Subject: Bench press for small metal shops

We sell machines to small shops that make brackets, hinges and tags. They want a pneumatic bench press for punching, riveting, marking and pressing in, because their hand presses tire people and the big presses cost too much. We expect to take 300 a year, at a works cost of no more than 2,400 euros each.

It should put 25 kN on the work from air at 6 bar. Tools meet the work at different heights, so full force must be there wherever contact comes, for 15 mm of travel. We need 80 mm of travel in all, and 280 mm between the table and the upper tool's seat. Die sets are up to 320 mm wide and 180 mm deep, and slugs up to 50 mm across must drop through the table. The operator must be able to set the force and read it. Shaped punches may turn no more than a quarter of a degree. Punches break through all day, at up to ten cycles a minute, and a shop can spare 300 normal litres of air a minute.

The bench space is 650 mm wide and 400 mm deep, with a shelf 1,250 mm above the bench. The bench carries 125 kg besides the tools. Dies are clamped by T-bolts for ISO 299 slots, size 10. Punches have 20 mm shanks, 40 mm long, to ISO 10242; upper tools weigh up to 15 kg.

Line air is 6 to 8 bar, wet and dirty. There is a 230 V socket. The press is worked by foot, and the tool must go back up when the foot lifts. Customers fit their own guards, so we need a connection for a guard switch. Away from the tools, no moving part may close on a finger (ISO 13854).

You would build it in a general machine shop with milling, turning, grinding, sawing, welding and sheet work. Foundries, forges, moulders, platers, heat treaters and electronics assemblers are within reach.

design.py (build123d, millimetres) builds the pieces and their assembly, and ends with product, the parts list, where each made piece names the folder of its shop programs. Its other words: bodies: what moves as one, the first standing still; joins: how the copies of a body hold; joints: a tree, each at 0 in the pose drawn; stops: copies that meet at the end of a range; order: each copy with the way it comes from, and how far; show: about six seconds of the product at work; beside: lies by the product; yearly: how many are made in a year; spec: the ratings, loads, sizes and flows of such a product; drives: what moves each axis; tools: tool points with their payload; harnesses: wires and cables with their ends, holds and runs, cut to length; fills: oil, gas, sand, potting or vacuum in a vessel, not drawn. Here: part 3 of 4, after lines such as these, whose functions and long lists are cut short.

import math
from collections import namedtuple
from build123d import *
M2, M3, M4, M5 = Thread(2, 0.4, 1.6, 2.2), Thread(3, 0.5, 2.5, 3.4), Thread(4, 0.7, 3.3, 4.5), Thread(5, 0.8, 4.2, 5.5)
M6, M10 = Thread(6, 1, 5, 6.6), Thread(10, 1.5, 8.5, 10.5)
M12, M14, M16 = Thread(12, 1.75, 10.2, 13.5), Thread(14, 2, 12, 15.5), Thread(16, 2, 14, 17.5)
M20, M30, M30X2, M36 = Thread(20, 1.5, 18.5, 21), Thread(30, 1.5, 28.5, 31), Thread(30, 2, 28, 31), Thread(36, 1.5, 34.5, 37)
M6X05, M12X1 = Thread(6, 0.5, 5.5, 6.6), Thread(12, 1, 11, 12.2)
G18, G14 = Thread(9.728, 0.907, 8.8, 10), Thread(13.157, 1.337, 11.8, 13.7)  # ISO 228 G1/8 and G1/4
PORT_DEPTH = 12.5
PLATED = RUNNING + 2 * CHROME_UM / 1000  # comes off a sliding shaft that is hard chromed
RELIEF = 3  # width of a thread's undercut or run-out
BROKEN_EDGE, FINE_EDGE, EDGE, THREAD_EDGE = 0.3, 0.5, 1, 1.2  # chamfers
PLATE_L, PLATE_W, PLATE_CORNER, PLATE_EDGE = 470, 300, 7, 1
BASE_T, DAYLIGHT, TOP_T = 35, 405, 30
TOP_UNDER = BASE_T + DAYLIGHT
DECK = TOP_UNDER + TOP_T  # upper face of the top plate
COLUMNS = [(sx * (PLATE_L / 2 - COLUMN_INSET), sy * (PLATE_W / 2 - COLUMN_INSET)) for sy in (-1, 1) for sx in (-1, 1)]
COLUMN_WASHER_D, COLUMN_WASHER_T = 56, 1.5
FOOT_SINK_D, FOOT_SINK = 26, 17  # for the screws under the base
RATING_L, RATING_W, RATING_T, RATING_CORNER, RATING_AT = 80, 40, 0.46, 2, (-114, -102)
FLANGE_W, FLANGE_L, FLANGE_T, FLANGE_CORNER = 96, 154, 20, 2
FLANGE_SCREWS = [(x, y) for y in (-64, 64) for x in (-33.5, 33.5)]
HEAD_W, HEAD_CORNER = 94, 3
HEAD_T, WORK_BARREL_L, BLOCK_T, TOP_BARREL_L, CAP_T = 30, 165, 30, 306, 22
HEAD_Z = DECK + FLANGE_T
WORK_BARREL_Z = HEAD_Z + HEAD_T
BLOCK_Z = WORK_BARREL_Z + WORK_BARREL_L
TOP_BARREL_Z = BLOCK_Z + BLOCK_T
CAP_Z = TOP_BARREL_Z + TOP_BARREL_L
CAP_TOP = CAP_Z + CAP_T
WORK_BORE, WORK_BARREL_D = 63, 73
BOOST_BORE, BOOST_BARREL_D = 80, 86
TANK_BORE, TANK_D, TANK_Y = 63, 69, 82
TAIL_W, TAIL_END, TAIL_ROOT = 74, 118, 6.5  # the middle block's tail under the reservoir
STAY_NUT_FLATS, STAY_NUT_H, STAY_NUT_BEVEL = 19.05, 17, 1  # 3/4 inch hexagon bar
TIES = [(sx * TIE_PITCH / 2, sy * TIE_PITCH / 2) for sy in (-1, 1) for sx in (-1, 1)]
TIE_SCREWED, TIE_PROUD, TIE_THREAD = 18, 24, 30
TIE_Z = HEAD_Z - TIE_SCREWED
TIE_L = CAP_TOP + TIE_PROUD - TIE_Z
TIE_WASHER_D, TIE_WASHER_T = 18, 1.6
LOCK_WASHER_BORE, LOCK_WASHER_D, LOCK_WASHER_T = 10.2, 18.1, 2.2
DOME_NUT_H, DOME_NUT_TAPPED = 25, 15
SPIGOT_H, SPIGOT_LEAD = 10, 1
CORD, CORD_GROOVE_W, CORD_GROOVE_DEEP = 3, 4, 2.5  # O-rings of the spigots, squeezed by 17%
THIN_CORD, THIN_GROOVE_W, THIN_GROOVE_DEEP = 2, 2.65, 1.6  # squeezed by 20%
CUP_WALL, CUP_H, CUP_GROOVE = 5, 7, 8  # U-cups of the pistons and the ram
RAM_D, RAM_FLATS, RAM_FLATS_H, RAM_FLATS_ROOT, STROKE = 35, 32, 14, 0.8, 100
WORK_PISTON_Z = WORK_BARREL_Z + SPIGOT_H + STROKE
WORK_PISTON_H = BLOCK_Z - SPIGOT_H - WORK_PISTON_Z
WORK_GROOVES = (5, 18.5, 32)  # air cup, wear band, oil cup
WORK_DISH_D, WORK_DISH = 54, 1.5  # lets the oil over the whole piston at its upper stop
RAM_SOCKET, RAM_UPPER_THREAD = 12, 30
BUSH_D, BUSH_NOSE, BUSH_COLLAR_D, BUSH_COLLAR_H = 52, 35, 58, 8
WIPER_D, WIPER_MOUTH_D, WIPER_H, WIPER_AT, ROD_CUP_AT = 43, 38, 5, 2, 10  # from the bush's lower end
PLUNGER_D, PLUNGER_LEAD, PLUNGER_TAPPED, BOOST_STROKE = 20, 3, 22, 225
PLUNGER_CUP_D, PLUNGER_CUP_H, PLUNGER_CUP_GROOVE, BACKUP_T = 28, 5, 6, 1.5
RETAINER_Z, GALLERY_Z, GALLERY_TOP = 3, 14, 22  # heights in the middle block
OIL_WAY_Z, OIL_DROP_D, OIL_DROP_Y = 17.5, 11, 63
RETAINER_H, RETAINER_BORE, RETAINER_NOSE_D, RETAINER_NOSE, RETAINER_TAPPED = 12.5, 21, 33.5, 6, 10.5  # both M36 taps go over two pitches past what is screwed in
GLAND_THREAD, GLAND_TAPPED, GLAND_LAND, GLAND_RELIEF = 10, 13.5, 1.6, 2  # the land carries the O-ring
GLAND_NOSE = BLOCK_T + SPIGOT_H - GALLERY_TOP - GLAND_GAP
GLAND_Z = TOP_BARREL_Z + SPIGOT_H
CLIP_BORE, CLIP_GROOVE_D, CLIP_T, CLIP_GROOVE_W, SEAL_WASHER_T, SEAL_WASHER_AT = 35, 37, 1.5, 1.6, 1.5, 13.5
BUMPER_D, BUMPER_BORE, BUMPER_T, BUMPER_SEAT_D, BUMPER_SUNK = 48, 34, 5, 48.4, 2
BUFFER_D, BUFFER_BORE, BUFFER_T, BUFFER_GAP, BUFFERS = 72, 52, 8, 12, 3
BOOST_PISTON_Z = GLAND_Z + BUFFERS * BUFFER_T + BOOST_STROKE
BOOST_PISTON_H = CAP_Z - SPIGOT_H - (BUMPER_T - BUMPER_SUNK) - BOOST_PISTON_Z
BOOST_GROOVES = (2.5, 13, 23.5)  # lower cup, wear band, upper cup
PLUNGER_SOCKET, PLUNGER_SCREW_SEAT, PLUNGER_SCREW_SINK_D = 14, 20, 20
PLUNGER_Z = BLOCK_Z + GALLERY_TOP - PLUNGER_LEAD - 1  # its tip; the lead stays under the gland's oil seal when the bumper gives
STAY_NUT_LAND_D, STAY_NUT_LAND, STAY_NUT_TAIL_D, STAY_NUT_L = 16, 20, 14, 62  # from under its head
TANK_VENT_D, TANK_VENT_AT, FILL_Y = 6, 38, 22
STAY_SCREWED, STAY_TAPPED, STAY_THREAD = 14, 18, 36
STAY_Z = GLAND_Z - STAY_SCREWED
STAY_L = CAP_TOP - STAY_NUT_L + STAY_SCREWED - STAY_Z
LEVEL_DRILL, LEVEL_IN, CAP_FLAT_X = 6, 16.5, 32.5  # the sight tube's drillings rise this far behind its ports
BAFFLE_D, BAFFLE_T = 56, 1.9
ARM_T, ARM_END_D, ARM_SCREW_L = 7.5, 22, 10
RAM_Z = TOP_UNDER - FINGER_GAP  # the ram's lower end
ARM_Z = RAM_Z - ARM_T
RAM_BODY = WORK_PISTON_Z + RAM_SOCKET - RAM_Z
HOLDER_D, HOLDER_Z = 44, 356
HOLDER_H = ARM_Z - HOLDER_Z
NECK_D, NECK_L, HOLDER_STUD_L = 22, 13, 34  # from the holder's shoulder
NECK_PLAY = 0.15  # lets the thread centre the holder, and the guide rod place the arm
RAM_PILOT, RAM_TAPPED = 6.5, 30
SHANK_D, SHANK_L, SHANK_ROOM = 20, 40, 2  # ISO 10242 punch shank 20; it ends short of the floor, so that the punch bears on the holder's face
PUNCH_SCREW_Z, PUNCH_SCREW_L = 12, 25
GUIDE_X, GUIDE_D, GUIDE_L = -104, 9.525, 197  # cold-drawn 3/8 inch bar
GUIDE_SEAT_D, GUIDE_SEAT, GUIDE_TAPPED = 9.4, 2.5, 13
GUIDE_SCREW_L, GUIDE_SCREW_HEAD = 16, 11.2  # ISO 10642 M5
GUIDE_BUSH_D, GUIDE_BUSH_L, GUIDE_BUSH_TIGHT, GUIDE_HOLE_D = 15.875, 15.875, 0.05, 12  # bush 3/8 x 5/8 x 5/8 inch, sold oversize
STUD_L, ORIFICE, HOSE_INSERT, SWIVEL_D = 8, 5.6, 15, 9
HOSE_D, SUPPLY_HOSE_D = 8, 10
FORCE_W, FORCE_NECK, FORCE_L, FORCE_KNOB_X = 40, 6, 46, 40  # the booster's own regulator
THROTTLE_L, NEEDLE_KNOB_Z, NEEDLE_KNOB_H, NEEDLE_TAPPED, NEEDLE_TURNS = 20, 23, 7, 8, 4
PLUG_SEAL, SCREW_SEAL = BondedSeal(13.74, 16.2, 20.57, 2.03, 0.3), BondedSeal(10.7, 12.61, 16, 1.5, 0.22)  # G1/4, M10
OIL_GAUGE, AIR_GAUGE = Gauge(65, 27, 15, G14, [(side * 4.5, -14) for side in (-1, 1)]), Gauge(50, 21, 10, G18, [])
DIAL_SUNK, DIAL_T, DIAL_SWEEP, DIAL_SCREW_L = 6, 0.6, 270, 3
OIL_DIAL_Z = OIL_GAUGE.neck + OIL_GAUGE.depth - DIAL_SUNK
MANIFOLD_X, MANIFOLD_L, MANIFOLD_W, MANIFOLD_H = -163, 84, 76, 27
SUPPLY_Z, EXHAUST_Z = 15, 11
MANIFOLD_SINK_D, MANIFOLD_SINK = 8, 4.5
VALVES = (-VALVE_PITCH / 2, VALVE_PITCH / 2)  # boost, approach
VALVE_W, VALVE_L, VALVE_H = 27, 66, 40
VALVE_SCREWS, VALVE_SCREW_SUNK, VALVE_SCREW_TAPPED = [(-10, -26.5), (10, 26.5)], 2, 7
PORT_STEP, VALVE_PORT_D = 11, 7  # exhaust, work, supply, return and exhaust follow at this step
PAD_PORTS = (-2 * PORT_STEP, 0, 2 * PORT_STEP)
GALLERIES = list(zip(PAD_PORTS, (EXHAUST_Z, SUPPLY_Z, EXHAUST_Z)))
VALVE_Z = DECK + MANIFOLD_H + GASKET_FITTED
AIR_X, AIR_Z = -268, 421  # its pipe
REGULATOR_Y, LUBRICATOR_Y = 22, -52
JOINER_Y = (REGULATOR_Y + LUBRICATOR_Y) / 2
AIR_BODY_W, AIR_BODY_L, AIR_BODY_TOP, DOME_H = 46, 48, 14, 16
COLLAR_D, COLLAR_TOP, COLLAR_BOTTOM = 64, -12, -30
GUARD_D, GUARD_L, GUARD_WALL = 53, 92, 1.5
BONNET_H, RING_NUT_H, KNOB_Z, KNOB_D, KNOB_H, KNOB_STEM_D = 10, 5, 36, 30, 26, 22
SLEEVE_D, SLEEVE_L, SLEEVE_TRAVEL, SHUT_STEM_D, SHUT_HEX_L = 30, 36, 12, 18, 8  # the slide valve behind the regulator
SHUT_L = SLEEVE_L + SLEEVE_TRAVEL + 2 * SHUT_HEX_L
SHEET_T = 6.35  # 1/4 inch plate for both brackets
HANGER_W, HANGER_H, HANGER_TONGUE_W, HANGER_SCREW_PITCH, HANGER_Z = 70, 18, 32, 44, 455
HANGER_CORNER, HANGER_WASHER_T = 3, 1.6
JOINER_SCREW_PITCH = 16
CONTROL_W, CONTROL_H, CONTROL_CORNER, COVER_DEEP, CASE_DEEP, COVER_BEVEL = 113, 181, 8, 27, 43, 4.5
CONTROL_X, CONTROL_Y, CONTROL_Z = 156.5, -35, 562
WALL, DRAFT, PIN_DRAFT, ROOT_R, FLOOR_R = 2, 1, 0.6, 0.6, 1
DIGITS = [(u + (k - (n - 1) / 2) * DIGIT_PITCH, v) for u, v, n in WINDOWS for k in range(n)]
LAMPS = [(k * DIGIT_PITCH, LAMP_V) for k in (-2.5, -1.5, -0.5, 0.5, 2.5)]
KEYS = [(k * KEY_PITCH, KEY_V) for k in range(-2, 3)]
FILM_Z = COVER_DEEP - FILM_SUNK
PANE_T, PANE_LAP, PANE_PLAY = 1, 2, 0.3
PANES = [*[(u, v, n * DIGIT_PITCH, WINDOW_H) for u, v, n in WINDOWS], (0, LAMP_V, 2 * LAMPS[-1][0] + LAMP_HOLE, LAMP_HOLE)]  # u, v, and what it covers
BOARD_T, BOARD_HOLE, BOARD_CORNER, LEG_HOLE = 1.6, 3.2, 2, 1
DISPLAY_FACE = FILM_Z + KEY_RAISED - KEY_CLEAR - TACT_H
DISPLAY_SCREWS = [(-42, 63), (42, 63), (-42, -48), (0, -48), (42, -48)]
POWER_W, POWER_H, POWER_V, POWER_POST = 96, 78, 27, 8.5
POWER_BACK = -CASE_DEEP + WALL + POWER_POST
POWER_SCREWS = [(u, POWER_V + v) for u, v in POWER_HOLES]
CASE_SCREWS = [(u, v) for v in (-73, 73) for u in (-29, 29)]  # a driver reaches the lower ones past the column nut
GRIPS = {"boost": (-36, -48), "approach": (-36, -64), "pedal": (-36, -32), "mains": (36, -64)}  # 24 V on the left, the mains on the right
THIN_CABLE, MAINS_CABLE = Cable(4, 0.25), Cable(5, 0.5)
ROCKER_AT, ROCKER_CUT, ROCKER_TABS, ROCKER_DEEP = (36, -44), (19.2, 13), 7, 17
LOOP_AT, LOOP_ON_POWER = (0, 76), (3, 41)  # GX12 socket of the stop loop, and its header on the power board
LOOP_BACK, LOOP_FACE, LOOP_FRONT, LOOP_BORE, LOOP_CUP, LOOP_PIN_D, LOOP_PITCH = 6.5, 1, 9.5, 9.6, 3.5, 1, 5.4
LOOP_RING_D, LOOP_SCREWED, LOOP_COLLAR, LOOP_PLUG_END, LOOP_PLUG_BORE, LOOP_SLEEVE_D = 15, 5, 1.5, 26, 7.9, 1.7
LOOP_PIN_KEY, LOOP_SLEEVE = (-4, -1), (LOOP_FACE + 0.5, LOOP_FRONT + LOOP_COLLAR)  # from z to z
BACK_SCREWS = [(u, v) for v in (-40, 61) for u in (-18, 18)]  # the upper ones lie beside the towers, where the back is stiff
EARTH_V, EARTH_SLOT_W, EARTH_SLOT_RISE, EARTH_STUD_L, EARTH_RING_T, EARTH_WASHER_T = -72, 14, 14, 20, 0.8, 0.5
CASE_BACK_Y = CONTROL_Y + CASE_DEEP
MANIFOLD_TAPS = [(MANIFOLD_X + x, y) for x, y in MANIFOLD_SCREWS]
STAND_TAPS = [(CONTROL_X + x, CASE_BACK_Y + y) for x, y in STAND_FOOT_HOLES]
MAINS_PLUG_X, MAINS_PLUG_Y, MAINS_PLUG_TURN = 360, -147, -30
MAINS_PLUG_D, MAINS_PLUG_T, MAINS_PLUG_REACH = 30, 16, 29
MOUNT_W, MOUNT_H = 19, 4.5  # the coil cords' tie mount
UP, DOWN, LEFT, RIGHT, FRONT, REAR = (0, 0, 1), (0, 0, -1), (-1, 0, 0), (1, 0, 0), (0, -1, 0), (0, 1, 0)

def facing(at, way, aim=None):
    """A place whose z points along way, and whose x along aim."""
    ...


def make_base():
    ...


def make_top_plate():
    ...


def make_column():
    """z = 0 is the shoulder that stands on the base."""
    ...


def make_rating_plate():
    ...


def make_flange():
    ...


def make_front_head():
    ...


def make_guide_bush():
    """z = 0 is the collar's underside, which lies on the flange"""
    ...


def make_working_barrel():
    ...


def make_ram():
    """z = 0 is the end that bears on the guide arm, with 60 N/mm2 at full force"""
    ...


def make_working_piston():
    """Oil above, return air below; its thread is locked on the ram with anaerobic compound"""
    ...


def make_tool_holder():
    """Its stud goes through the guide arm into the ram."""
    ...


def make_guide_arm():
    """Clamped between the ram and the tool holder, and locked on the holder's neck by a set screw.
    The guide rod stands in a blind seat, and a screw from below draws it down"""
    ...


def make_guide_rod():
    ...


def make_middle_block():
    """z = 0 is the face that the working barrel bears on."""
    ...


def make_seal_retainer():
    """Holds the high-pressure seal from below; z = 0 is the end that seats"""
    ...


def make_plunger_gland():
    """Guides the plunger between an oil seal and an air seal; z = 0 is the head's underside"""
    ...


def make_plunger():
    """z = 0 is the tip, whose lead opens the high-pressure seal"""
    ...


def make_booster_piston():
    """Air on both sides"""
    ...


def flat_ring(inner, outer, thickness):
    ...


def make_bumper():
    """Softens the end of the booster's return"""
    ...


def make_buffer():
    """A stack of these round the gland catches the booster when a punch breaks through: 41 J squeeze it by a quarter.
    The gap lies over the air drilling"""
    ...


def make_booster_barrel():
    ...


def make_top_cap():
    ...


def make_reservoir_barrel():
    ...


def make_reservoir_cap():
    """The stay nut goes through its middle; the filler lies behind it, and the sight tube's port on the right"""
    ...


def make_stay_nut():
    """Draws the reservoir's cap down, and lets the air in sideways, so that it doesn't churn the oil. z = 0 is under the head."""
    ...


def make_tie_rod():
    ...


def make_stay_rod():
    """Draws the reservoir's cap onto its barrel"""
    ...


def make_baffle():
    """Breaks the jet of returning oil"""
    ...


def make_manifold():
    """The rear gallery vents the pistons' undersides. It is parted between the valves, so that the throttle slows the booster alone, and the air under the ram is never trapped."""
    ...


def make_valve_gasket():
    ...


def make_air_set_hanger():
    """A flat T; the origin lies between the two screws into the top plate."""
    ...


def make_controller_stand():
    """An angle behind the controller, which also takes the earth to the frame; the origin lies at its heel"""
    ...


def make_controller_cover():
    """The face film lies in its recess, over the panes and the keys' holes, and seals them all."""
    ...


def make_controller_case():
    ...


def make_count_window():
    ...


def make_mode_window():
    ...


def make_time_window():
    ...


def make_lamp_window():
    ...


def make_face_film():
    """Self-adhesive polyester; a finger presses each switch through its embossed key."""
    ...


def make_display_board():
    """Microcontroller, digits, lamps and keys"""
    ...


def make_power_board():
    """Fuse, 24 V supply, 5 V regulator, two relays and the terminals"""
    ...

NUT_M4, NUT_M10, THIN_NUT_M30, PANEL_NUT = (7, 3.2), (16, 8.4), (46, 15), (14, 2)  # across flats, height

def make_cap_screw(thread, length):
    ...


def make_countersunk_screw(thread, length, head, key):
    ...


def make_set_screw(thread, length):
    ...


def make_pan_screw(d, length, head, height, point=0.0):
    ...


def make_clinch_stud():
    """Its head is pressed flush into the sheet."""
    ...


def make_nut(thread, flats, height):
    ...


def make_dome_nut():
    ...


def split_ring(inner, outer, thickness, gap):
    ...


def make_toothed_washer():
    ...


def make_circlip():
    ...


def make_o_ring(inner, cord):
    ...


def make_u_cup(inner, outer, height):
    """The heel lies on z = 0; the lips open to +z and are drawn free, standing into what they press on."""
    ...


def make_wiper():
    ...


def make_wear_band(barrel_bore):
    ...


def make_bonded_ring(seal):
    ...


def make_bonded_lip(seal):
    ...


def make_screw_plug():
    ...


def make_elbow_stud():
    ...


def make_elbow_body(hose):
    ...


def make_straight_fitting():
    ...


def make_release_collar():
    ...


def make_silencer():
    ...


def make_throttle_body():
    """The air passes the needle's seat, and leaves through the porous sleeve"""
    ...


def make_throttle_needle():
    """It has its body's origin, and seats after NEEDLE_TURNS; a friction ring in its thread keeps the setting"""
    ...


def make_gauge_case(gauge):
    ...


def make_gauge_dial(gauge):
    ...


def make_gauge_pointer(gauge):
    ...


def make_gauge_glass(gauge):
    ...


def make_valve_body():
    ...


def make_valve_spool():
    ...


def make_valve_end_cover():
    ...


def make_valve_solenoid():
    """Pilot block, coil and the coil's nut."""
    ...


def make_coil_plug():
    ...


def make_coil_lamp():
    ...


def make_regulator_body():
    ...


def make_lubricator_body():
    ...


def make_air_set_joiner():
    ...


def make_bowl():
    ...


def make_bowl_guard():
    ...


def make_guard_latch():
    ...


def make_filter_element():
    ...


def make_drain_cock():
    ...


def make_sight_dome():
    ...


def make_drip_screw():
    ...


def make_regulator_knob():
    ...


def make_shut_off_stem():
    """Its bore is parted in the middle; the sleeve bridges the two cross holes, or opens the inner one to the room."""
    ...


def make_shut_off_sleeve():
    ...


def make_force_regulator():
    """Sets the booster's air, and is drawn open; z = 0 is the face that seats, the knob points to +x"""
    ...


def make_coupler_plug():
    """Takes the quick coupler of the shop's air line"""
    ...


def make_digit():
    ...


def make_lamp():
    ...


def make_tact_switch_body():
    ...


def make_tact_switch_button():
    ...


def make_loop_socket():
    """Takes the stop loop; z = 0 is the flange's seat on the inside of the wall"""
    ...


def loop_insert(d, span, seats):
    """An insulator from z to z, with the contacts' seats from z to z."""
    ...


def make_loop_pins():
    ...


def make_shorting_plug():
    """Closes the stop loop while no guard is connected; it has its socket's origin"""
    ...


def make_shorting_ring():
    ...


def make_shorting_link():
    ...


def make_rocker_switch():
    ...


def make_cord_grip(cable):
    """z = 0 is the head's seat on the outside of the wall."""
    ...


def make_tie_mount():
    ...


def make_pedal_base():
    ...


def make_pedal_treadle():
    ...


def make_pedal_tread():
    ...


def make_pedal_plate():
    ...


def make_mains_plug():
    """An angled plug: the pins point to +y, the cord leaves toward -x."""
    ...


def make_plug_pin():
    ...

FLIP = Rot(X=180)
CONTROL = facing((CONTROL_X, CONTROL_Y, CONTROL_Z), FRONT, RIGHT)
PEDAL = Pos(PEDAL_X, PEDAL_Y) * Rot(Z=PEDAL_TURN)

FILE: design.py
MAINS_PLUG = Pos(MAINS_PLUG_X, MAINS_PLUG_Y, MAINS_PLUG_D / 2) * Rot(Z=MAINS_PLUG_TURN)
REGULATOR, LUBRICATOR = Pos(AIR_X, REGULATOR_Y, AIR_Z), Pos(AIR_X, LUBRICATOR_Y, AIR_Z)
BOWLS = [unit * Pos(Z=COLLAR_BOTTOM) for unit in (REGULATOR, LUBRICATOR)]
SHUT_OFF = facing((AIR_X, REGULATOR_Y + AIR_BODY_L / 2, AIR_Z), REAR, RIGHT)
HANGER = facing((-PLATE_L / 2, JOINER_Y, HANGER_Z), LEFT, FRONT)
VALVE_PLACES = [Pos(MANIFOLD_X + x, 0, VALVE_Z) for x in VALVES]
OUTLETS = [valve * Pos(0, y, VALVE_H) for valve in VALVE_PLACES for y in (-PORT_STEP, PORT_STEP)]  # of each valve: on, off
EXHAUSTS = [facing((MANIFOLD_X + side * MANIFOLD_L / 2, y, DECK + EXHAUST_Z), (side, 0, 0), REAR) for side in (-1, 1) for y in PAD_PORTS[::2]]
THROTTLE, SILENCERS = EXHAUSTS[1], [EXHAUSTS[0], *EXHAUSTS[2:]]
OIL_GAUGE_PLACE = facing((0, -HEAD_W / 2, BLOCK_Z + BLOCK_T / 2), FRONT, RIGHT)
AIR_GAUGE_PLACE = facing((AIR_X - AIR_BODY_W / 2, REGULATOR_Y, AIR_Z), LEFT, FRONT)
FORCE_SET = facing((-HEAD_W / 2, 0, CAP_Z + CAP_T / 2), LEFT, FRONT)  # in the top cap's port
FORCE_KNOB = FORCE_SET * facing((FORCE_KNOB_X, 0, (FORCE_NECK + FORCE_L) / 2), RIGHT)
ELBOWS = [
    facing((-HEAD_W / 2 - FORCE_L, 0, CAP_Z + CAP_T / 2), LEFT, DOWN),  # boost, in its regulator
    facing((-HEAD_W / 2, 0, BLOCK_Z + BLOCK_T / 2), LEFT, (0, 1, -1)),  # booster return
    facing((0, TANK_Y, CAP_TOP + STAY_NUT_H), UP, LEFT),  # approach
    facing((-HEAD_W / 2, 0, HEAD_Z + HEAD_T / 2), LEFT, (0, 1, 4)),  # ram return
    facing((TAIL_W / 2, TANK_Y, BLOCK_Z + BLOCK_T / 2), RIGHT, UP),  # foot of the sight tube
    facing((CAP_FLAT_X, TANK_Y, CAP_Z + CAP_T / 2), RIGHT, DOWN),  # top of the sight tube
]
SUPPLY_ELBOWS = [
    facing((AIR_X, LUBRICATOR_Y - AIR_BODY_L / 2, AIR_Z), FRONT, (-1, 0, 6)),
    facing((MANIFOLD_X - MANIFOLD_L / 2, 0, DECK + SUPPLY_Z), LEFT, UP),
]
PLUGS = [
    facing((0, TANK_Y + FILL_Y, CAP_TOP), UP),  # fill
    facing((0, TAIL_END, BLOCK_Z + OIL_WAY_Z), REAR),  # drain
    facing((HEAD_W / 2, 0, BLOCK_Z + BLOCK_T / 2), RIGHT),  # bleed
    facing((MANIFOLD_X + MANIFOLD_L / 2, 0, DECK + SUPPLY_Z), RIGHT),  # far end of the supply gallery
]
PUNCH_SCREWS = [facing((0, 0, HOLDER_Z + PUNCH_SCREW_Z), way) * Pos(Z=SHANK_D / 2 + PUNCH_SCREW_L) for way in (FRONT, RIGHT)]
SMALL_SPIGOTS = [(0, WORK_BARREL_Z + SPIGOT_H / 2), (0, BLOCK_Z - SPIGOT_H / 2), (TANK_Y, TOP_BARREL_Z + SPIGOT_H / 2), (TANK_Y, CAP_Z - SPIGOT_H / 2)]
PLUNGER_CUPS = [
    Pos(Z=BLOCK_Z + RETAINER_Z + PLUNGER_CUP_GROOVE) * FLIP,  # high pressure
    Pos(Z=GLAND_Z - GLAND_NOSE + PLUNGER_CUP_GROOVE) * FLIP,  # oil of the gallery
    Pos(Z=GLAND_Z + SEAL_WASHER_AT - PLUNGER_CUP_GROOVE),  # air under the booster piston
]
EARTH_RING = CONTROL * Pos(0, EARTH_V, EARTH_WASHER_T - CASE_DEEP)
BOND_RING = EARTH_RING * Pos(Z=EARTH_RING_T + NUT_M4[1] + EARTH_WASHER_T)  # over the earth's own nut
TIE_MOUNT = facing((0, HEAD_W / 2, WORK_BARREL_Z - MOUNT_W / 2 - FINE_EDGE), REAR, RIGHT)
GRIP_PLACES = {name: CONTROL * Pos(*at, -CASE_DEEP) * FLIP for name, at in GRIPS.items()}
LOOP_SOCKET = CONTROL * Pos(*LOOP_AT, WALL - CASE_DEEP) * FLIP
TIE_NUT_Z = CAP_TOP + TIE_WASHER_T + LOCK_WASHER_T


def piston_cups(z, places):
    return [Pos(Z=z + places[0] + CUP_GROOVE) * FLIP, Pos(Z=z + places[2])]


if __name__ == "__main__":
    column, tie_rod, buffer, gasket = make_column(), make_tie_rod(), make_buffer(), make_valve_gasket()
    foot_screw, flange_screw, punch_screw = make_cap_screw(M16, 40), make_cap_screw(M14, 45), make_cap_screw(M6, PUNCH_SCREW_L)
    manifold_screw, valve_screw = make_cap_screw(M4, 30), make_cap_screw(M3, 45)
    hanger_screw, bracket_screw = make_cap_screw(M6, 20), make_cap_screw(M5, 16)
    case_screw, dial_screw = make_pan_screw(4, 8, 8, 3.1), make_pan_screw(M2.d, DIAL_SCREW_L, 3.5, 1.2)
    tapping_screw, cover_screw = (make_pan_screw(2.9, length, 5.5, 2.4, point=2.3) for length in (9.5, 25))
    column_nut, nut, dome_nut = make_nut(M30X2, *THIN_NUT_M30), make_nut(M10, *NUT_M10), make_dome_nut()
    column_washer, tie_washer = flat_ring(M30X2.clear, COLUMN_WASHER_D, COLUMN_WASHER_T), flat_ring(M10.clear, TIE_WASHER_D, TIE_WASHER_T)
    hanger_washer, lock_washer = flat_ring(6.4, 12, HANGER_WASHER_T), split_ring(LOCK_WASHER_BORE, LOCK_WASHER_D, LOCK_WASHER_T, gap=0.5)
    small_ring, large_ring = (make_o_ring(d - 2 * CORD_GROOVE_DEEP, CORD) for d in (WORK_BORE, BOOST_BORE))
    work_cup, boost_cup = (make_u_cup(d - 2 * CUP_WALL, d, CUP_H) for d in (WORK_BORE, BOOST_BORE))
    plunger_cup = make_u_cup(PLUNGER_D - PLATED, PLUNGER_CUP_D, PLUNGER_CUP_H)
    screw_plug, plug_seal, plug_seal_lip = make_screw_plug(), make_bonded_ring(PLUG_SEAL), make_bonded_lip(PLUG_SEAL)
    elbow_stud, elbow, supply_elbow = make_elbow_stud(), make_elbow_body(HOSE_D), make_elbow_body(SUPPLY_HOSE_D)
    fitting, collar, silencer = make_straight_fitting(), make_release_collar(), make_silencer()
    valve_body, spool, end_cover, solenoid = make_valve_body(), make_valve_spool(), make_valve_end_cover(), make_valve_solenoid()
    coil_plug, coil_lamp = make_coil_plug(), make_coil_lamp()
    bowl, guard, latch = make_bowl(), make_bowl_guard(), make_guard_latch()
    digit, lamp, tact_switch, tact_button = make_digit(), make_lamp(), make_tact_switch_body(), make_tact_switch_button()
    grip, plug_pin, toothed_washer, earth_nut = make_cord_grip(THIN_CABLE), make_plug_pin(), make_toothed_washer(), make_nut(M4, *NUT_M4)

    assembly = Compound(children=[
        Pos() * make_base(),  # Base-1
        *[Pos(x, y, BASE_T) * column for x, y in COLUMNS],  # Column
        *[Pos(x, y, FOOT_SINK) * FLIP * foot_screw for x, y in COLUMNS],  # Column screw
        Pos(Z=TOP_UNDER) * make_top_plate(),  # Top plate-1
        *[Pos(x, y, DECK) * column_washer for x, y in COLUMNS],  # Column washer
        *[Pos(x, y, DECK + COLUMN_WASHER_T) * column_nut for x, y in COLUMNS],  # Column nut
        Pos(GUIDE_X, 0, DECK - GUIDE_BUSH_L) * flat_ring(GUIDE_D, GUIDE_BUSH_D + GUIDE_BUSH_TIGHT, GUIDE_BUSH_L),  # Guide rod bush-1
        Pos(*RATING_AT, DECK) * make_rating_plate(),  # Rating plate-1

        Pos(Z=DECK) * make_flange(),  # Flange-1
        *[Pos(x, y, HEAD_Z) * flange_screw for x, y in FLANGE_SCREWS],  # Flange screw
        Pos(Z=HEAD_Z) * make_guide_bush(),  # Guide bush-1
        Pos(Z=HEAD_Z + BUSH_COLLAR_H / 2) * make_o_ring(BUSH_COLLAR_D - 2 * CORD_GROOVE_DEEP, CORD),  # Bush O-ring-1
        Pos(Z=HEAD_Z - BUSH_NOSE + ROD_CUP_AT) * make_u_cup(RAM_D - PLATED, RAM_D + 2 * CUP_WALL, CUP_H),  # Rod seal-1
        Pos(Z=HEAD_Z - BUSH_NOSE + WIPER_AT) * make_wiper(),  # Wiper-1
        Pos(Z=HEAD_Z) * make_front_head(),  # Front head-1
        Pos(Z=WORK_BARREL_Z) * make_working_barrel(),  # Working barrel-1
        *[Pos(0, y, z) * small_ring for y, z in SMALL_SPIGOTS],  # Barrel O-ring
        Pos(Z=RAM_Z) * make_ram(),  # Ram-1
        Pos(Z=WORK_PISTON_Z) * make_working_piston(),  # Working piston-1
        Pos(Z=WORK_PISTON_Z + RAM_SOCKET / 2) * make_o_ring(RAM_D, THIN_CORD),  # Ram O-ring-1
        *[place * work_cup for place in piston_cups(WORK_PISTON_Z, WORK_GROOVES)],  # Working piston seal
        Pos(Z=WORK_PISTON_Z + WORK_GROOVES[1]) * make_wear_band(WORK_BORE),  # Working wear band-1
        Pos(Z=ARM_Z) * make_guide_arm(),  # Guide arm-1
        facing((0, (NECK_D - NECK_PLAY) / 2 + ARM_SCREW_L, ARM_Z + ARM_T / 2), REAR) * make_set_screw(M4, ARM_SCREW_L),  # Arm set screw-1
        Pos(GUIDE_X, 0, RAM_Z - GUIDE_SEAT) * make_guide_rod(),  # Guide rod-1
        Pos(GUIDE_X, 0, ARM_Z) * FLIP * make_countersunk_screw(M5, GUIDE_SCREW_L, GUIDE_SCREW_HEAD, key=3),  # Guide rod screw-1
        Pos(Z=HOLDER_Z) * make_tool_holder(),  # Tool holder-1
        *[place * punch_screw for place in PUNCH_SCREWS],  # Punch screw

        Pos(Z=BLOCK_Z) * make_middle_block(),  # Middle block-1
        Pos(Z=BLOCK_Z + RETAINER_Z) * make_seal_retainer(),  # Seal retainer-1
        *[place * plunger_cup for place in PLUNGER_CUPS],  # Plunger seal
        Pos(Z=BLOCK_Z + RETAINER_Z + PLUNGER_CUP_GROOVE) * flat_ring(PLUNGER_D, PLUNGER_CUP_D, BACKUP_T),  # Backup ring-1
        Pos(Z=GLAND_Z) * make_plunger_gland(),  # Plunger gland-1
        Pos(Z=GLAND_Z - THIN_GROOVE_DEEP / 2) * make_o_ring(M36.d, THIN_CORD),  # Gland O-ring-1
        Pos(Z=GLAND_Z + SEAL_WASHER_AT) * flat_ring(PLUNGER_D + 1, CLIP_BORE - 1, SEAL_WASHER_T),  # Gland washer-1
        Pos(Z=GLAND_Z + SEAL_WASHER_AT + SEAL_WASHER_T) * make_circlip(),  # Circlip-1
        Pos(Z=PLUNGER_Z) * make_plunger(),  # Plunger-1
        Pos(Z=BOOST_PISTON_Z) * make_booster_piston(),  # Booster piston-1
        *[place * boost_cup for place in piston_cups(BOOST_PISTON_Z, BOOST_GROOVES)],  # Booster piston seal
        Pos(Z=BOOST_PISTON_Z + BOOST_GROOVES[1]) * make_wear_band(BOOST_BORE),  # Booster wear band-1
        Pos(Z=BOOST_PISTON_Z + BOOST_PISTON_H - BUMPER_SUNK) * make_bumper(),  # Bumper-1
        *[Pos(Z=GLAND_Z + k * BUFFER_T) * buffer for k in range(BUFFERS)],  # Buffer
        Pos(Z=BOOST_PISTON_Z + PLUNGER_SCREW_SEAT) * make_bonded_ring(SCREW_SEAL),  # Plunger screw seal-1
        Pos(Z=BOOST_PISTON_Z + PLUNGER_SCREW_SEAT) * make_bonded_lip(SCREW_SEAL),  # Plunger screw seal lip-1
        Pos(Z=BOOST_PISTON_Z + PLUNGER_SCREW_SEAT + SCREW_SEAL.t) * make_cap_screw(M10, 25),  # Plunger screw-1
        Pos(Z=TOP_BARREL_Z) * make_booster_barrel(),  # Booster barrel-1
        *[Pos(Z=z) * large_ring for z in (TOP_BARREL_Z + SPIGOT_H / 2, CAP_Z - SPIGOT_H / 2)],  # Booster O-ring
        Pos(Z=CAP_Z) * make_top_cap(),  # Top cap-1
        *[Pos(x, y, TIE_Z) * tie_rod for x, y in TIES],  # Tie rod
        *[Pos(x, y, CAP_TOP) * tie_washer for x, y in TIES],  # Tie rod washer
        *[Pos(x, y, CAP_TOP + TIE_WASHER_T) * lock_washer for x, y in TIES],  # Lock washer
        *[Pos(x, y, TIE_NUT_Z) * nut for x, y in TIES],  # Tie rod nut
        *[Pos(x, y, TIE_NUT_Z + NUT_M10[1]) * dome_nut for x, y in TIES],  # Dome nut
        Pos(0, TANK_Y, TOP_BARREL_Z) * make_reservoir_barrel(),  # Reservoir barrel-1
        Pos(0, TANK_Y, CAP_Z) * make_reservoir_cap(),  # Reservoir cap-1
        Pos(0, TANK_Y, STAY_Z) * make_stay_rod(),  # Stay rod-1
        Pos(0, TANK_Y, CAP_TOP) * make_stay_nut(),  # Stay nut-1
        Pos(0, TANK_Y, CAP_Z + CAP_T / 2) * make_o_ring(STAY_NUT_LAND_D, THIN_CORD),  # Cap O-ring-1
        Pos(0, TANK_Y, GLAND_Z + NUT_M10[1]) * make_baffle(),  # Baffle-1
        *[Pos(0, TANK_Y, GLAND_Z + z) * nut for z in (0, NUT_M10[1] + BAFFLE_T)],  # Baffle nut
        *[place * plug_seal for place in PLUGS],  # Plug seal
        *[place * plug_seal_lip for place in PLUGS],  # Plug seal lip
        *[place * Pos(Z=PLUG_SEAL.t) * screw_plug for place in PLUGS],  # Screw plug
        OIL_GAUGE_PLACE * make_gauge_case(OIL_GAUGE),  # Oil gauge case-1
        OIL_GAUGE_PLACE * make_gauge_dial(OIL_GAUGE),  # Oil gauge dial-1
        *[OIL_GAUGE_PLACE * Pos(x, y, OIL_DIAL_Z + DIAL_T) * dial_screw for x, y in OIL_GAUGE.screws],  # Oil gauge screw
        OIL_GAUGE_PLACE * make_gauge_pointer(OIL_GAUGE),  # Oil gauge pointer-1
        OIL_GAUGE_PLACE * make_gauge_glass(OIL_GAUGE),  # Oil gauge glass-1
        *[place * elbow_stud for place in ELBOWS],  # Elbow stud
        *[place * elbow for place in ELBOWS],  # Elbow
        FORCE_SET * make_force_regulator(),  # Force regulator-1
        FORCE_KNOB * make_regulator_knob(),  # Force knob-1

        Pos(MANIFOLD_X, 0, DECK) * make_manifold(),  # Manifold-1
        *[Pos(x, y, DECK + MANIFOLD_H - MANIFOLD_SINK) * manifold_screw for x, y in MANIFOLD_TAPS],  # Manifold screw
        *[place * silencer for place in SILENCERS],  # Silencer
        THROTTLE * make_throttle_body(),  # Throttle body-1
        THROTTLE * make_throttle_needle(),  # Throttle needle-1
        *[Pos(MANIFOLD_X + x, 0, DECK + MANIFOLD_H) * gasket for x in VALVES],  # Valve gasket
        *[place * valve_body for place in VALVE_PLACES],  # Valve body
        *[place * spool for place in VALVE_PLACES],  # Valve spool
        *[place * end_cover for place in VALVE_PLACES],  # Valve end cover
        *[place * solenoid for place in VALVE_PLACES],  # Valve solenoid
        *[place * coil_plug for place in VALVE_PLACES],  # Coil plug
        *[place * coil_lamp for place in VALVE_PLACES],  # Coil lamp

        *[place * Pos(x, y, VALVE_H - VALVE_SCREW_SUNK) * valve_screw for place in VALVE_PLACES for x, y in VALVE_SCREWS],  # Valve screw
        *[place * fitting for place in OUTLETS],  # Straight fitting
        *[place * collar for place in OUTLETS],  # Release collar
        *[place * elbow_stud for place in SUPPLY_ELBOWS],  # Supply elbow stud
        *[place * supply_elbow for place in SUPPLY_ELBOWS],  # Supply elbow

        HANGER * make_air_set_hanger(),  # Air set hanger-1
        *[HANGER * Pos(side * HANGER_SCREW_PITCH / 2, 0, SHEET_T) * hanger_washer for side in (-1, 1)],  # Hanger washer
        *[HANGER * Pos(side * HANGER_SCREW_PITCH / 2, 0, SHEET_T + HANGER_WASHER_T) * hanger_screw for side in (-1, 1)],  # Hanger screw
        *[facing((-PLATE_L / 2, JOINER_Y, AIR_Z + side * JOINER_SCREW_PITCH / 2), RIGHT) * bracket_screw for side in (-1, 1)],  # Joiner screw
        Pos(AIR_X, JOINER_Y, AIR_Z) * make_air_set_joiner(),  # Air set joiner-1
        REGULATOR * make_regulator_body(),  # Regulator body-1
        REGULATOR * Pos(Z=AIR_BODY_TOP + BONNET_H) * flat_ring(KNOB_D + 1, KNOB_D + 8, RING_NUT_H),  # Regulator ring-1
        REGULATOR * Pos(Z=KNOB_Z) * make_regulator_knob(),  # Regulator knob-1
        LUBRICATOR * make_lubricator_body(),  # Lubricator body-1
        LUBRICATOR * Pos(Z=AIR_BODY_TOP) * make_sight_dome(),  # Sight dome-1
        LUBRICATOR * Pos(Z=AIR_BODY_TOP + DOME_H) * make_drip_screw(),  # Drip adjuster-1
        *[place * bowl for place in BOWLS],  # Bowl
        *[place * guard for place in BOWLS],  # Bowl guard
        *[place * latch for place in BOWLS],  # Guard latch
        BOWLS[0] * make_filter_element(),  # Filter element-1
        BOWLS[0] * Pos(Z=GUARD_WALL - GUARD_L) * make_drain_cock(),  # Drain cock-1
        BOWLS[1] * FLIP * flat_ring(2.5, 4, GUARD_L - 10),  # Oil pick-up-1
        AIR_GAUGE_PLACE * make_gauge_case(AIR_GAUGE),  # Air gauge case-1
        AIR_GAUGE_PLACE * make_gauge_dial(AIR_GAUGE),  # Air gauge dial-1
        AIR_GAUGE_PLACE * make_gauge_pointer(AIR_GAUGE),  # Air gauge pointer-1
        AIR_GAUGE_PLACE * make_gauge_glass(AIR_GAUGE),  # Air gauge glass-1
        SHUT_OFF * make_shut_off_stem(),  # Shut-off stem-1
        SHUT_OFF * Pos(Z=SHUT_HEX_L + SLEEVE_TRAVEL) * make_shut_off_sleeve(),  # Shut-off sleeve-1
        SHUT_OFF * Pos(Z=SHUT_L) * make_coupler_plug(),  # Coupler plug-1

        Pos(CONTROL_X, CASE_BACK_Y, DECK) * make_controller_stand(),  # Controller stand-1
        *[Pos(x, y, DECK + SHEET_T) * bracket_screw for x, y in STAND_TAPS],  # Stand screw
        CONTROL * make_controller_case(),  # Controller case-1
        *[CONTROL * Pos(u, v, WALL - CASE_DEEP) * case_screw for u, v in BACK_SCREWS],  # Case screw
        CONTROL * Pos(0, EARTH_V, -CASE_DEEP - SHEET_T) * make_clinch_stud(),  # Earth stud-1
        *[ring * FLIP * toothed_washer for ring in (EARTH_RING, BOND_RING)],  # Toothed washer
        *[ring * Pos(Z=EARTH_RING_T) * earth_nut for ring in (EARTH_RING, BOND_RING)],  # Earth nut
        *[place * grip for name, place in GRIP_PLACES.items() if name != "mains"],  # Cord grip
        GRIP_PLACES["mains"] * make_cord_grip(MAINS_CABLE),  # Mains cord grip-1
        CONTROL * Pos(*ROCKER_AT, -CASE_DEEP) * FLIP * make_rocker_switch(),  # Mains switch-1
        LOOP_SOCKET * make_loop_socket(),  # Loop socket-1
        LOOP_SOCKET * loop_insert(LOOP_BORE, (-LOOP_BACK, LOOP_FACE), LOOP_PIN_KEY),  # Loop socket insert-1
        LOOP_SOCKET * make_loop_pins(),  # Loop socket pins-1
        LOOP_SOCKET * Pos(Z=WALL) * make_nut(M12X1, *PANEL_NUT),  # Loop socket nut-1
        LOOP_SOCKET * make_shorting_plug(),  # Shorting plug-1
        LOOP_SOCKET * make_shorting_ring(),  # Shorting plug ring-1
        LOOP_SOCKET * loop_insert(LOOP_PLUG_BORE, LOOP_SLEEVE, LOOP_SLEEVE),  # Shorting plug insert-1
        LOOP_SOCKET * make_shorting_link(),  # Shorting plug link-1
        CONTROL * Pos(0, POWER_V, POWER_BACK) * make_power_board(),  # Power board-1
        *[CONTROL * Pos(u, v, POWER_BACK + BOARD_T) * tapping_screw for u, v in POWER_SCREWS],  # Power board screw
        CONTROL * make_controller_cover(),  # Controller cover-1
        CONTROL * Pos(*PANES[0][:2], FILM_Z - PANE_T) * make_count_window(),  # Count window-1
        CONTROL * Pos(*PANES[1][:2], FILM_Z - PANE_T) * make_mode_window(),  # Mode window-1
        CONTROL * Pos(*PANES[2][:2], FILM_Z - PANE_T) * make_time_window(),  # Time window-1
        CONTROL * Pos(*PANES[3][:2], FILM_Z - PANE_T) * make_lamp_window(),  # Lamp window-1
        CONTROL * Pos(Z=FILM_Z) * make_face_film(),  # Face film-1
        CONTROL * Pos(Z=DISPLAY_FACE - BOARD_T) * make_display_board(),  # Display board-1
        *[CONTROL * Pos(u, v, DISPLAY_FACE) * digit for u, v in DIGITS],  # Digit
        *[CONTROL * Pos(u, v, DISPLAY_FACE) * lamp for u, v in LAMPS],  # Lamp
        *[CONTROL * Pos(u, v, DISPLAY_FACE) * tact_switch for u, v in KEYS],  # Key switch
        *[CONTROL * Pos(u, v, DISPLAY_FACE) * tact_button for u, v in KEYS],  # Key switch button
        *[CONTROL * Pos(u, v, DISPLAY_FACE - BOARD_T) * FLIP * tapping_screw for u, v in DISPLAY_SCREWS],  # Display board screw
        *[CONTROL * Pos(u, v, -WALL) * FLIP * cover_screw for u, v in CASE_SCREWS],  # Cover screw

        TIE_MOUNT * make_tie_mount(),  # Tie mount-1
        PEDAL * make_pedal_base(),  # Pedal base-1
        PEDAL * make_pedal_treadle(),  # Pedal treadle-1
        PEDAL * make_pedal_tread(),  # Pedal tread-1
        PEDAL * make_pedal_plate(),  # Pedal plate-1
        MAINS_PLUG * make_mains_plug(),  # Mains plug-1
        *[MAINS_PLUG * Rot(Y=turn) * Pos(0, MAINS_PLUG_T / 2, 8) * plug_pin for turn in (90, 210, 330)],  # Plug pin
    ])


# ---- The product


def copies(name, count):
    return [f"{name}-{k}" for k in range(1, count + 1)]


def point(place, x=0, y=0, z=0):
    return [round(c, 3) for c in (place * Pos(x, y, z)).position]


def heading(place, way):
    return [round(c, 4) for c in (place * Pos(way)).position - place.position]


def thread_entry(thread, start, way, length, male=False):
    return {"male": male, "d": thread.d, "pitch": thread.pitch, "from": list(start), "to": list(Vector(start) + Vector(way) * length)}


def male(thread, z, length):
    return thread_entry(thread, (0, 0, z), UP, length, male=True)


def female(thread, z, length, x=0, y=0):
    return thread_entry(thread, (x, y, z), UP, length)


def port_thread(at, way):
    return thread_entry(G14, at, way, PORT_DEPTH)


def made(folder, material, finish, **more):
    return {"folder": folder, "material": material, "finish": finish, **more}


def bought(name, material, finish, grams, **more):
    return {"bought": name, "material": material, "finish": finish, "grams": grams, **more}


def put(names, way=None, travel=0, **more):
    step = {"put": [names] if isinstance(names, str) else names, **more}
    return {**step, "from": list(way), "travel": travel} if way else step


BLUE, BLUE_PLASTIC, BLACK, DARK_STEEL = "#0c8cf8 paint", "#0a70e8 plastic", "black plastic", "blackened steel"
VALVE = "pneumatic solenoid valve 5/2, G1/4, for a manifold, 24 V DC 3 W, plug with lamp"
AIR_SET = "air service unit G1/4, filter-regulator and lubricator with guarded bowls, 1500 L/min"  # ordered relieving, with the spring for 0.5 to 7 bar
OIL_GAUGE_NAME = "back-entry pressure gauge 63, stainless case, 0 to 250 bar, G1/4"
AIR_GAUGE_NAME = "back-entry pressure gauge 50, 0 to 10 bar, G1/8"
ELBOW_NAME = "push-in elbow G1/4, {} mm tube, heavy pattern, 10 bar"
STRAIGHT_NAME = "push-in pneumatic fitting G1/4, 8 mm tube, straight, short, 10 bar"
SHUT_OFF_NAME = "hand slide valve 3/2, G1/4, 10 bar"
FORCE_SET_NAME = "pressure regulator G1/4 with check valve for free return flow, nipple in its outlet, 0.5 to 7 bar, 800 L/min"
THROTTLE_NAME = "exhaust throttle with sintered silencer, G1/4, knurled needle with friction ring, 10 bar"
TACT_NAME = "tactile switch 6 x 6 x 13, through-hole, 1.6 N"
LOOP_SOCKET_NAME = "round panel socket GX12, 2 pins with solder cups, 5 A"
SHORTING_PLUG_NAME = "interlock shorting plug for a GX12 socket, 2 contacts, 5 A"
PEDAL_NAME = "foot switch, momentary, 10 A 250 V, 62 x 98"
MAINS_PLUG_NAME = "moulded angled mains plug, three flat pins, 10 A 250 V"
U_CUP = "hydraulic {} seal {}, polyurethane u-cup, 400 bar"
PLUG_SEAL_NAME = "bonded seal G 1/4, 13.74 x 20.57 x 2.03, nitrile, 400 bar"
SCREW_SEAL_NAME = "bonded seal M10, 10.7 x 16 x 1.5, nitrile, 400 bar"
PU = "rubber PU"
STUD_THREAD = male(G14, -STUD_L, STUD_L)

PIECES = {
    "Base": made("base", "structural steel S355", "#c4ccd6 steel"),  # the table is ground bare, but the rim is painted blue
    "Top plate": made("top_plate", "structural steel S355", BLUE),
    "Column": made("column", "steel C45", "chrome"),
    "Rating plate": made("rating_plate", "aluminium 5052-H32", "aluminium"),
    "Flange": made("flange", "structural steel S355", BLUE, threads=[female(M10, 0, FLANGE_T, x, y) for x, y in TIES]),
    "Front head": made("front_head", "steel C45", "zinc steel", threads=[port_thread((-HEAD_W / 2, 0, HEAD_T / 2), RIGHT)]),
    "Guide bush": made("guide_bush", "bronze CuSn12", "bronze"),
    "Working barrel": made("working_barrel", "structural steel S355", "#c9a798 copper"),
    "Ram": made("ram", "steel C45", "chrome", threads=[female(M20, RAM_PILOT, RAM_TAPPED - RAM_PILOT), male(M30, RAM_BODY + RELIEF, RAM_UPPER_THREAD - RELIEF)]),
    "Working piston": made("working_piston", "steel C45", "steel", threads=[female(M30, RAM_SOCKET, WORK_PISTON_H - WORK_DISH - RAM_SOCKET)]),
    "Tool holder": made("tool_holder", "steel C45", DARK_STEEL, threads=[male(M20, HOLDER_H + NECK_L + RELIEF, HOLDER_STUD_L - NECK_L - RELIEF)]),
    "Guide arm": made("guide_arm", "structural steel S355", DARK_STEEL),
    "Guide rod": made("guide_rod", "steel C45", "chrome"),
    "Middle block": made("middle_block", "aluminium 6061-T6", "aluminium", threads=[
        female(M36, -SPIGOT_H, RETAINER_TAPPED), female(M36, BLOCK_T + SPIGOT_H - GLAND_TAPPED, GLAND_TAPPED - THIN_GROOVE_DEEP),
        female(M10, BLOCK_T + SPIGOT_H - STAY_SCREWED - 2, STAY_SCREWED + 2, 0, TANK_Y),
        port_thread((0, TAIL_END, OIL_WAY_Z), FRONT), port_thread((TAIL_W / 2, TANK_Y, BLOCK_T / 2), LEFT),
        *[port_thread(Vector(0, 0, BLOCK_T / 2) - Vector(way) * (HEAD_W / 2), way) for way in (RIGHT, REAR, LEFT)]]),
    "Seal retainer": made("seal_retainer", "bronze CuSn12", "bronze", threads=[male(M36, -RETAINER_H, RETAINER_H - RETAINER_NOSE)]),
    "Plunger gland": made("plunger_gland", "bronze CuSn12", "bronze", threads=[male(M36, -GLAND_THREAD, GLAND_THREAD - GLAND_LAND - GLAND_RELIEF)]),
    "Plunger": made("plunger", "steel C45", "chrome"),
    "Booster piston": made("booster_piston", "aluminium 6061-T6", "aluminium"),
    "Bumper": made("bumper", "rubber PU", "#d8a030 rubber"),
    "Buffer": made("buffer", "rubber PU", "#d8a030 rubber"),
    "Booster barrel": made("booster_barrel", "aluminium 6063-T6", "aluminium"),
    "Top cap": made("top_cap", "aluminium 6061-T6", "aluminium", threads=[port_thread((-HEAD_W / 2, 0, CAP_T / 2), RIGHT)]),
    "Tie rod": made("tie_rod", "alloy steel 42CrMo4", "chrome", threads=[male(M10, 0, TIE_THREAD), male(M10, TIE_L - TIE_THREAD, TIE_THREAD)]),
    "Reservoir barrel": made("reservoir_barrel", "aluminium 6063-T6", "aluminium"),
    "Reservoir cap": made("reservoir_cap", "aluminium 6061-T6", "aluminium", threads=[
        port_thread((0, FILL_Y, CAP_T), DOWN), port_thread((CAP_FLAT_X, 0, CAP_T / 2), LEFT)]),
    "Stay nut": made("stay_nut", "free-cutting steel 11SMnPb30", "zinc steel", threads=[female(M10, -STAY_NUT_L, STAY_TAPPED), port_thread((0, 0, STAY_NUT_H), DOWN)]),
    "Stay rod": made("stay_rod", "alloy steel 42CrMo4", "steel", threads=[male(M10, 0, STAY_THREAD), male(M10, STAY_L - STAY_THREAD, STAY_THREAD)]),
    "Baffle": made("baffle", "steel DC01", "steel"),
    "Manifold": made("manifold", "aluminium 6061-T6", "aluminium", threads=[
        port_thread((side * MANIFOLD_L / 2, y, z), (-side, 0, 0)) for side in (-1, 1) for y, z in GALLERIES]),
    "Valve gasket": made("valve_gasket", "rubber NBR", "black rubber"),
    "Air set hanger": made("air_set_hanger", "mild steel S235", "zinc steel"),
    "Controller stand": made("controller_stand", "mild steel S235", "zinc steel"),
    "Controller case": made("controller_case", "ABS V0", BLACK),
    "Controller cover": made("controller_cover", "ABS V0", "white plastic"),
    "Count window": made("count_window", "acrylic", "clear #5a0008"),
    "Mode window": made("mode_window", "acrylic", "clear #5a0008"),
    "Time window": made("time_window", "acrylic", "clear #5a0008"),
    "Lamp window": made("lamp_window", "acrylic", "clear #5a0008"),
    "Face film": made("face_film", "PET", "white plastic", flexible=True),
    "Display board": made("display_board", "FR4", "green"),
    "Power board": made("power_board", "FR4", "green"),

    "Column screw": {"bought": "ISO4762 M16x40", "finish": DARK_STEEL},
    "Column nut": {"bought": "ISO4035 M30x2", "finish": "zinc steel"},
    "Column washer": bought("shim washer 31 x 56 x 1.5", "steel", "zinc steel", 20),
    "Flange screw": {"bought": "ISO4762 M14x45", "finish": DARK_STEEL},
    "Punch screw": {"bought": "ISO4762 M6x25", "finish": "steel"},
    "Arm set screw": {"bought": "ISO4026 M4x10", "finish": DARK_STEEL},
    "Guide rod screw": {"bought": "ISO10642 M5x16", "finish": DARK_STEEL},
    "Plunger screw": {"bought": "ISO4762 M10x25", "finish": DARK_STEEL},
    "Manifold screw": {"bought": "ISO4762 M4x30"},
    "Valve screw": {"bought": "ISO4762 M3x45"},
    "Hanger screw": {"bought": "ISO4762 M6x20", "finish": "zinc steel"},
    "Hanger washer": {"bought": "ISO7089 M6"},
    "Joiner screw": {"bought": "ISO4762 M5x16"},
    "Stand screw": {"bought": "ISO4762 M5x16"},
    "Case screw": {"bought": "ISO7045 M4x8"},
    "Earth stud": {"bought": f"STUD M4x{EARTH_STUD_L}"},
    "Earth nut": {"bought": "ISO4032 M4"},
    "Toothed washer": bought("toothed lock washer DIN 6797 A, 4.3 x 8 x 0.5", "steel", "zinc steel", 0.1),
    "Power board screw": {"bought": "TAPPING 2.9x9.5"},
    "Display board screw": {"bought": "TAPPING 2.9x9.5"},
    "Cover screw": {"bought": "TAPPING 2.9x25"},
    "Tie rod nut": {"bought": "ISO4032 M10", "finish": "chrome"},
    "Baffle nut": {"bought": "ISO4032 M10"},
    "Dome nut": bought("high-crown dome nut M10 x 25", "steel", "chrome", 26, threads=[female(M10, 0, DOME_NUT_TAPPED)]),
    "Tie rod washer": bought("small washer ISO 7092, 10.5 x 18 x 1.6", "steel", "zinc steel", 2.1),
    "Lock washer": bought("spring lock washer M10, DIN 127 B, 10.2 x 18.1 x 2.2", "zinc steel", "zinc steel", 2.6),
    "Gland washer": bought("shim washer 21 x 34 x 1.5", "steel", "steel", 6.6),
    "Circlip": bought("bore circlip DIN 472 35 x 1.5, groove 37 x 1.6", "spring steel", "blackened spring steel", 3.3, flexible=True),
    "Guide rod bush": bought("sintered bronze bush 9.525 x 15.875 x 15.875", "sintered bronze SINT-A50, oil-soaked", "bronze", 13),

    "Bush O-ring": {"bought": "ORING 53x3", "material": "rubber NBR"},
    "Barrel O-ring": {"bought": "ORING 58x3", "material": "rubber NBR"},
    "Booster O-ring": {"bought": "ORING 75x3", "material": "rubber NBR"},
    "Ram O-ring": {"bought": "ORING 35x2", "material": "rubber NBR"},
    "Gland O-ring": {"bought": "ORING 36x2", "material": "rubber NBR"},
    "Cap O-ring": {"bought": "ORING 16x2", "material": "rubber NBR"},
    "Rod seal": bought(U_CUP.format("rod", "35 x 45 x 7"), PU, "blue", 4.2),
    "Plunger seal": bought(U_CUP.format("rod", "20 x 28 x 5"), PU, "blue", 1.5),
    "Working piston seal": bought(U_CUP.format("piston", "53 x 63 x 7"), PU, "blue", 6.1),
    "Booster piston seal": bought("pneumatic piston seal 70 x 80 x 7, nitrile u-cup, 16 bar", "rubber NBR", "black rubber", 7.9),
    "Wiper": bought("rod wiper 35 x 43 x 5, polyurethane", PU, "blue", 3),
    "Working wear band": bought("split wear band 60 x 63 x 8, bronze-filled PTFE", "PTFE", "brown plastic", 6, flexible=True),
    "Booster wear band": bought("split wear band 77 x 80 x 8, bronze-filled PTFE", "PTFE", "brown plastic", 8, flexible=True),
    "Backup ring": bought("backup ring 20 x 28 x 1.5", "PTFE", "white plastic", 1),
    "Plunger screw seal": bought(SCREW_SEAL_NAME, "zinc steel", "zinc steel", 0.9),
    "Plunger screw seal lip": bought(SCREW_SEAL_NAME, "rubber NBR", "black rubber", 0.07),
    "Plug seal": bought(PLUG_SEAL_NAME, "zinc steel", "zinc steel", 2),
    "Plug seal lip": bought(PLUG_SEAL_NAME, "rubber NBR", "black rubber", 0.15),
    "Screw plug": bought("screw plug DIN908 G1/4, steel, hexagon socket 6", "mild steel S235", "zinc steel", 16, threads=[male(G14, -12, 10)]),

    "Elbow stud": bought(ELBOW_NAME.format(HOSE_D), "brass", "nickel", 22, threads=[STUD_THREAD]),
    "Elbow": bought(ELBOW_NAME.format(HOSE_D), "pbt", BLACK, 7),
    "Supply elbow stud": bought(ELBOW_NAME.format(SUPPLY_HOSE_D), "brass", "nickel", 22, threads=[STUD_THREAD]),
    "Supply elbow": bought(ELBOW_NAME.format(SUPPLY_HOSE_D), "pbt", BLACK, 9),
    "Straight fitting": bought(STRAIGHT_NAME, "brass", "nickel", 20, threads=[STUD_THREAD]),
    "Release collar": bought(STRAIGHT_NAME, "pom", BLACK, 0.5),
    "Silencer": bought("sintered bronze exhaust silencer G1/4, conical", "sintered bronze", "brass", 22, threads=[STUD_THREAD]),
    "Throttle body": bought(THROTTLE_NAME, "brass", "brass", 22, threads=[STUD_THREAD, female(M6X05, THROTTLE_L - NEEDLE_TAPPED, NEEDLE_TAPPED)]),
    "Throttle needle": bought(THROTTLE_NAME, "brass", "nickel", 12, threads=[male(M6X05, NEEDLE_TAPPED, NEEDLE_KNOB_Z - NEEDLE_TAPPED)]),
    "Coupler plug": bought("quick coupler plug DN 7.2, G1/4 male", "brass", "nickel", 20, threads=[STUD_THREAD]),
    "Shut-off stem": bought(SHUT_OFF_NAME, "aluminium", "nickel", 55, threads=[STUD_THREAD, female(G14, SHUT_L - STUD_L - 2, STUD_L + 2)]),
    "Shut-off sleeve": bought(SHUT_OFF_NAME, "aluminium", "#2a8fb8 paint", 28),
    "Force regulator": bought(FORCE_SET_NAME, "aluminium", "#a9ab9f paint", 150, threads=[STUD_THREAD, female(G14, FORCE_L - STUD_L - 2, STUD_L + 2)]),
    "Force knob": bought(FORCE_SET_NAME, "pom", BLUE_PLASTIC, 12),
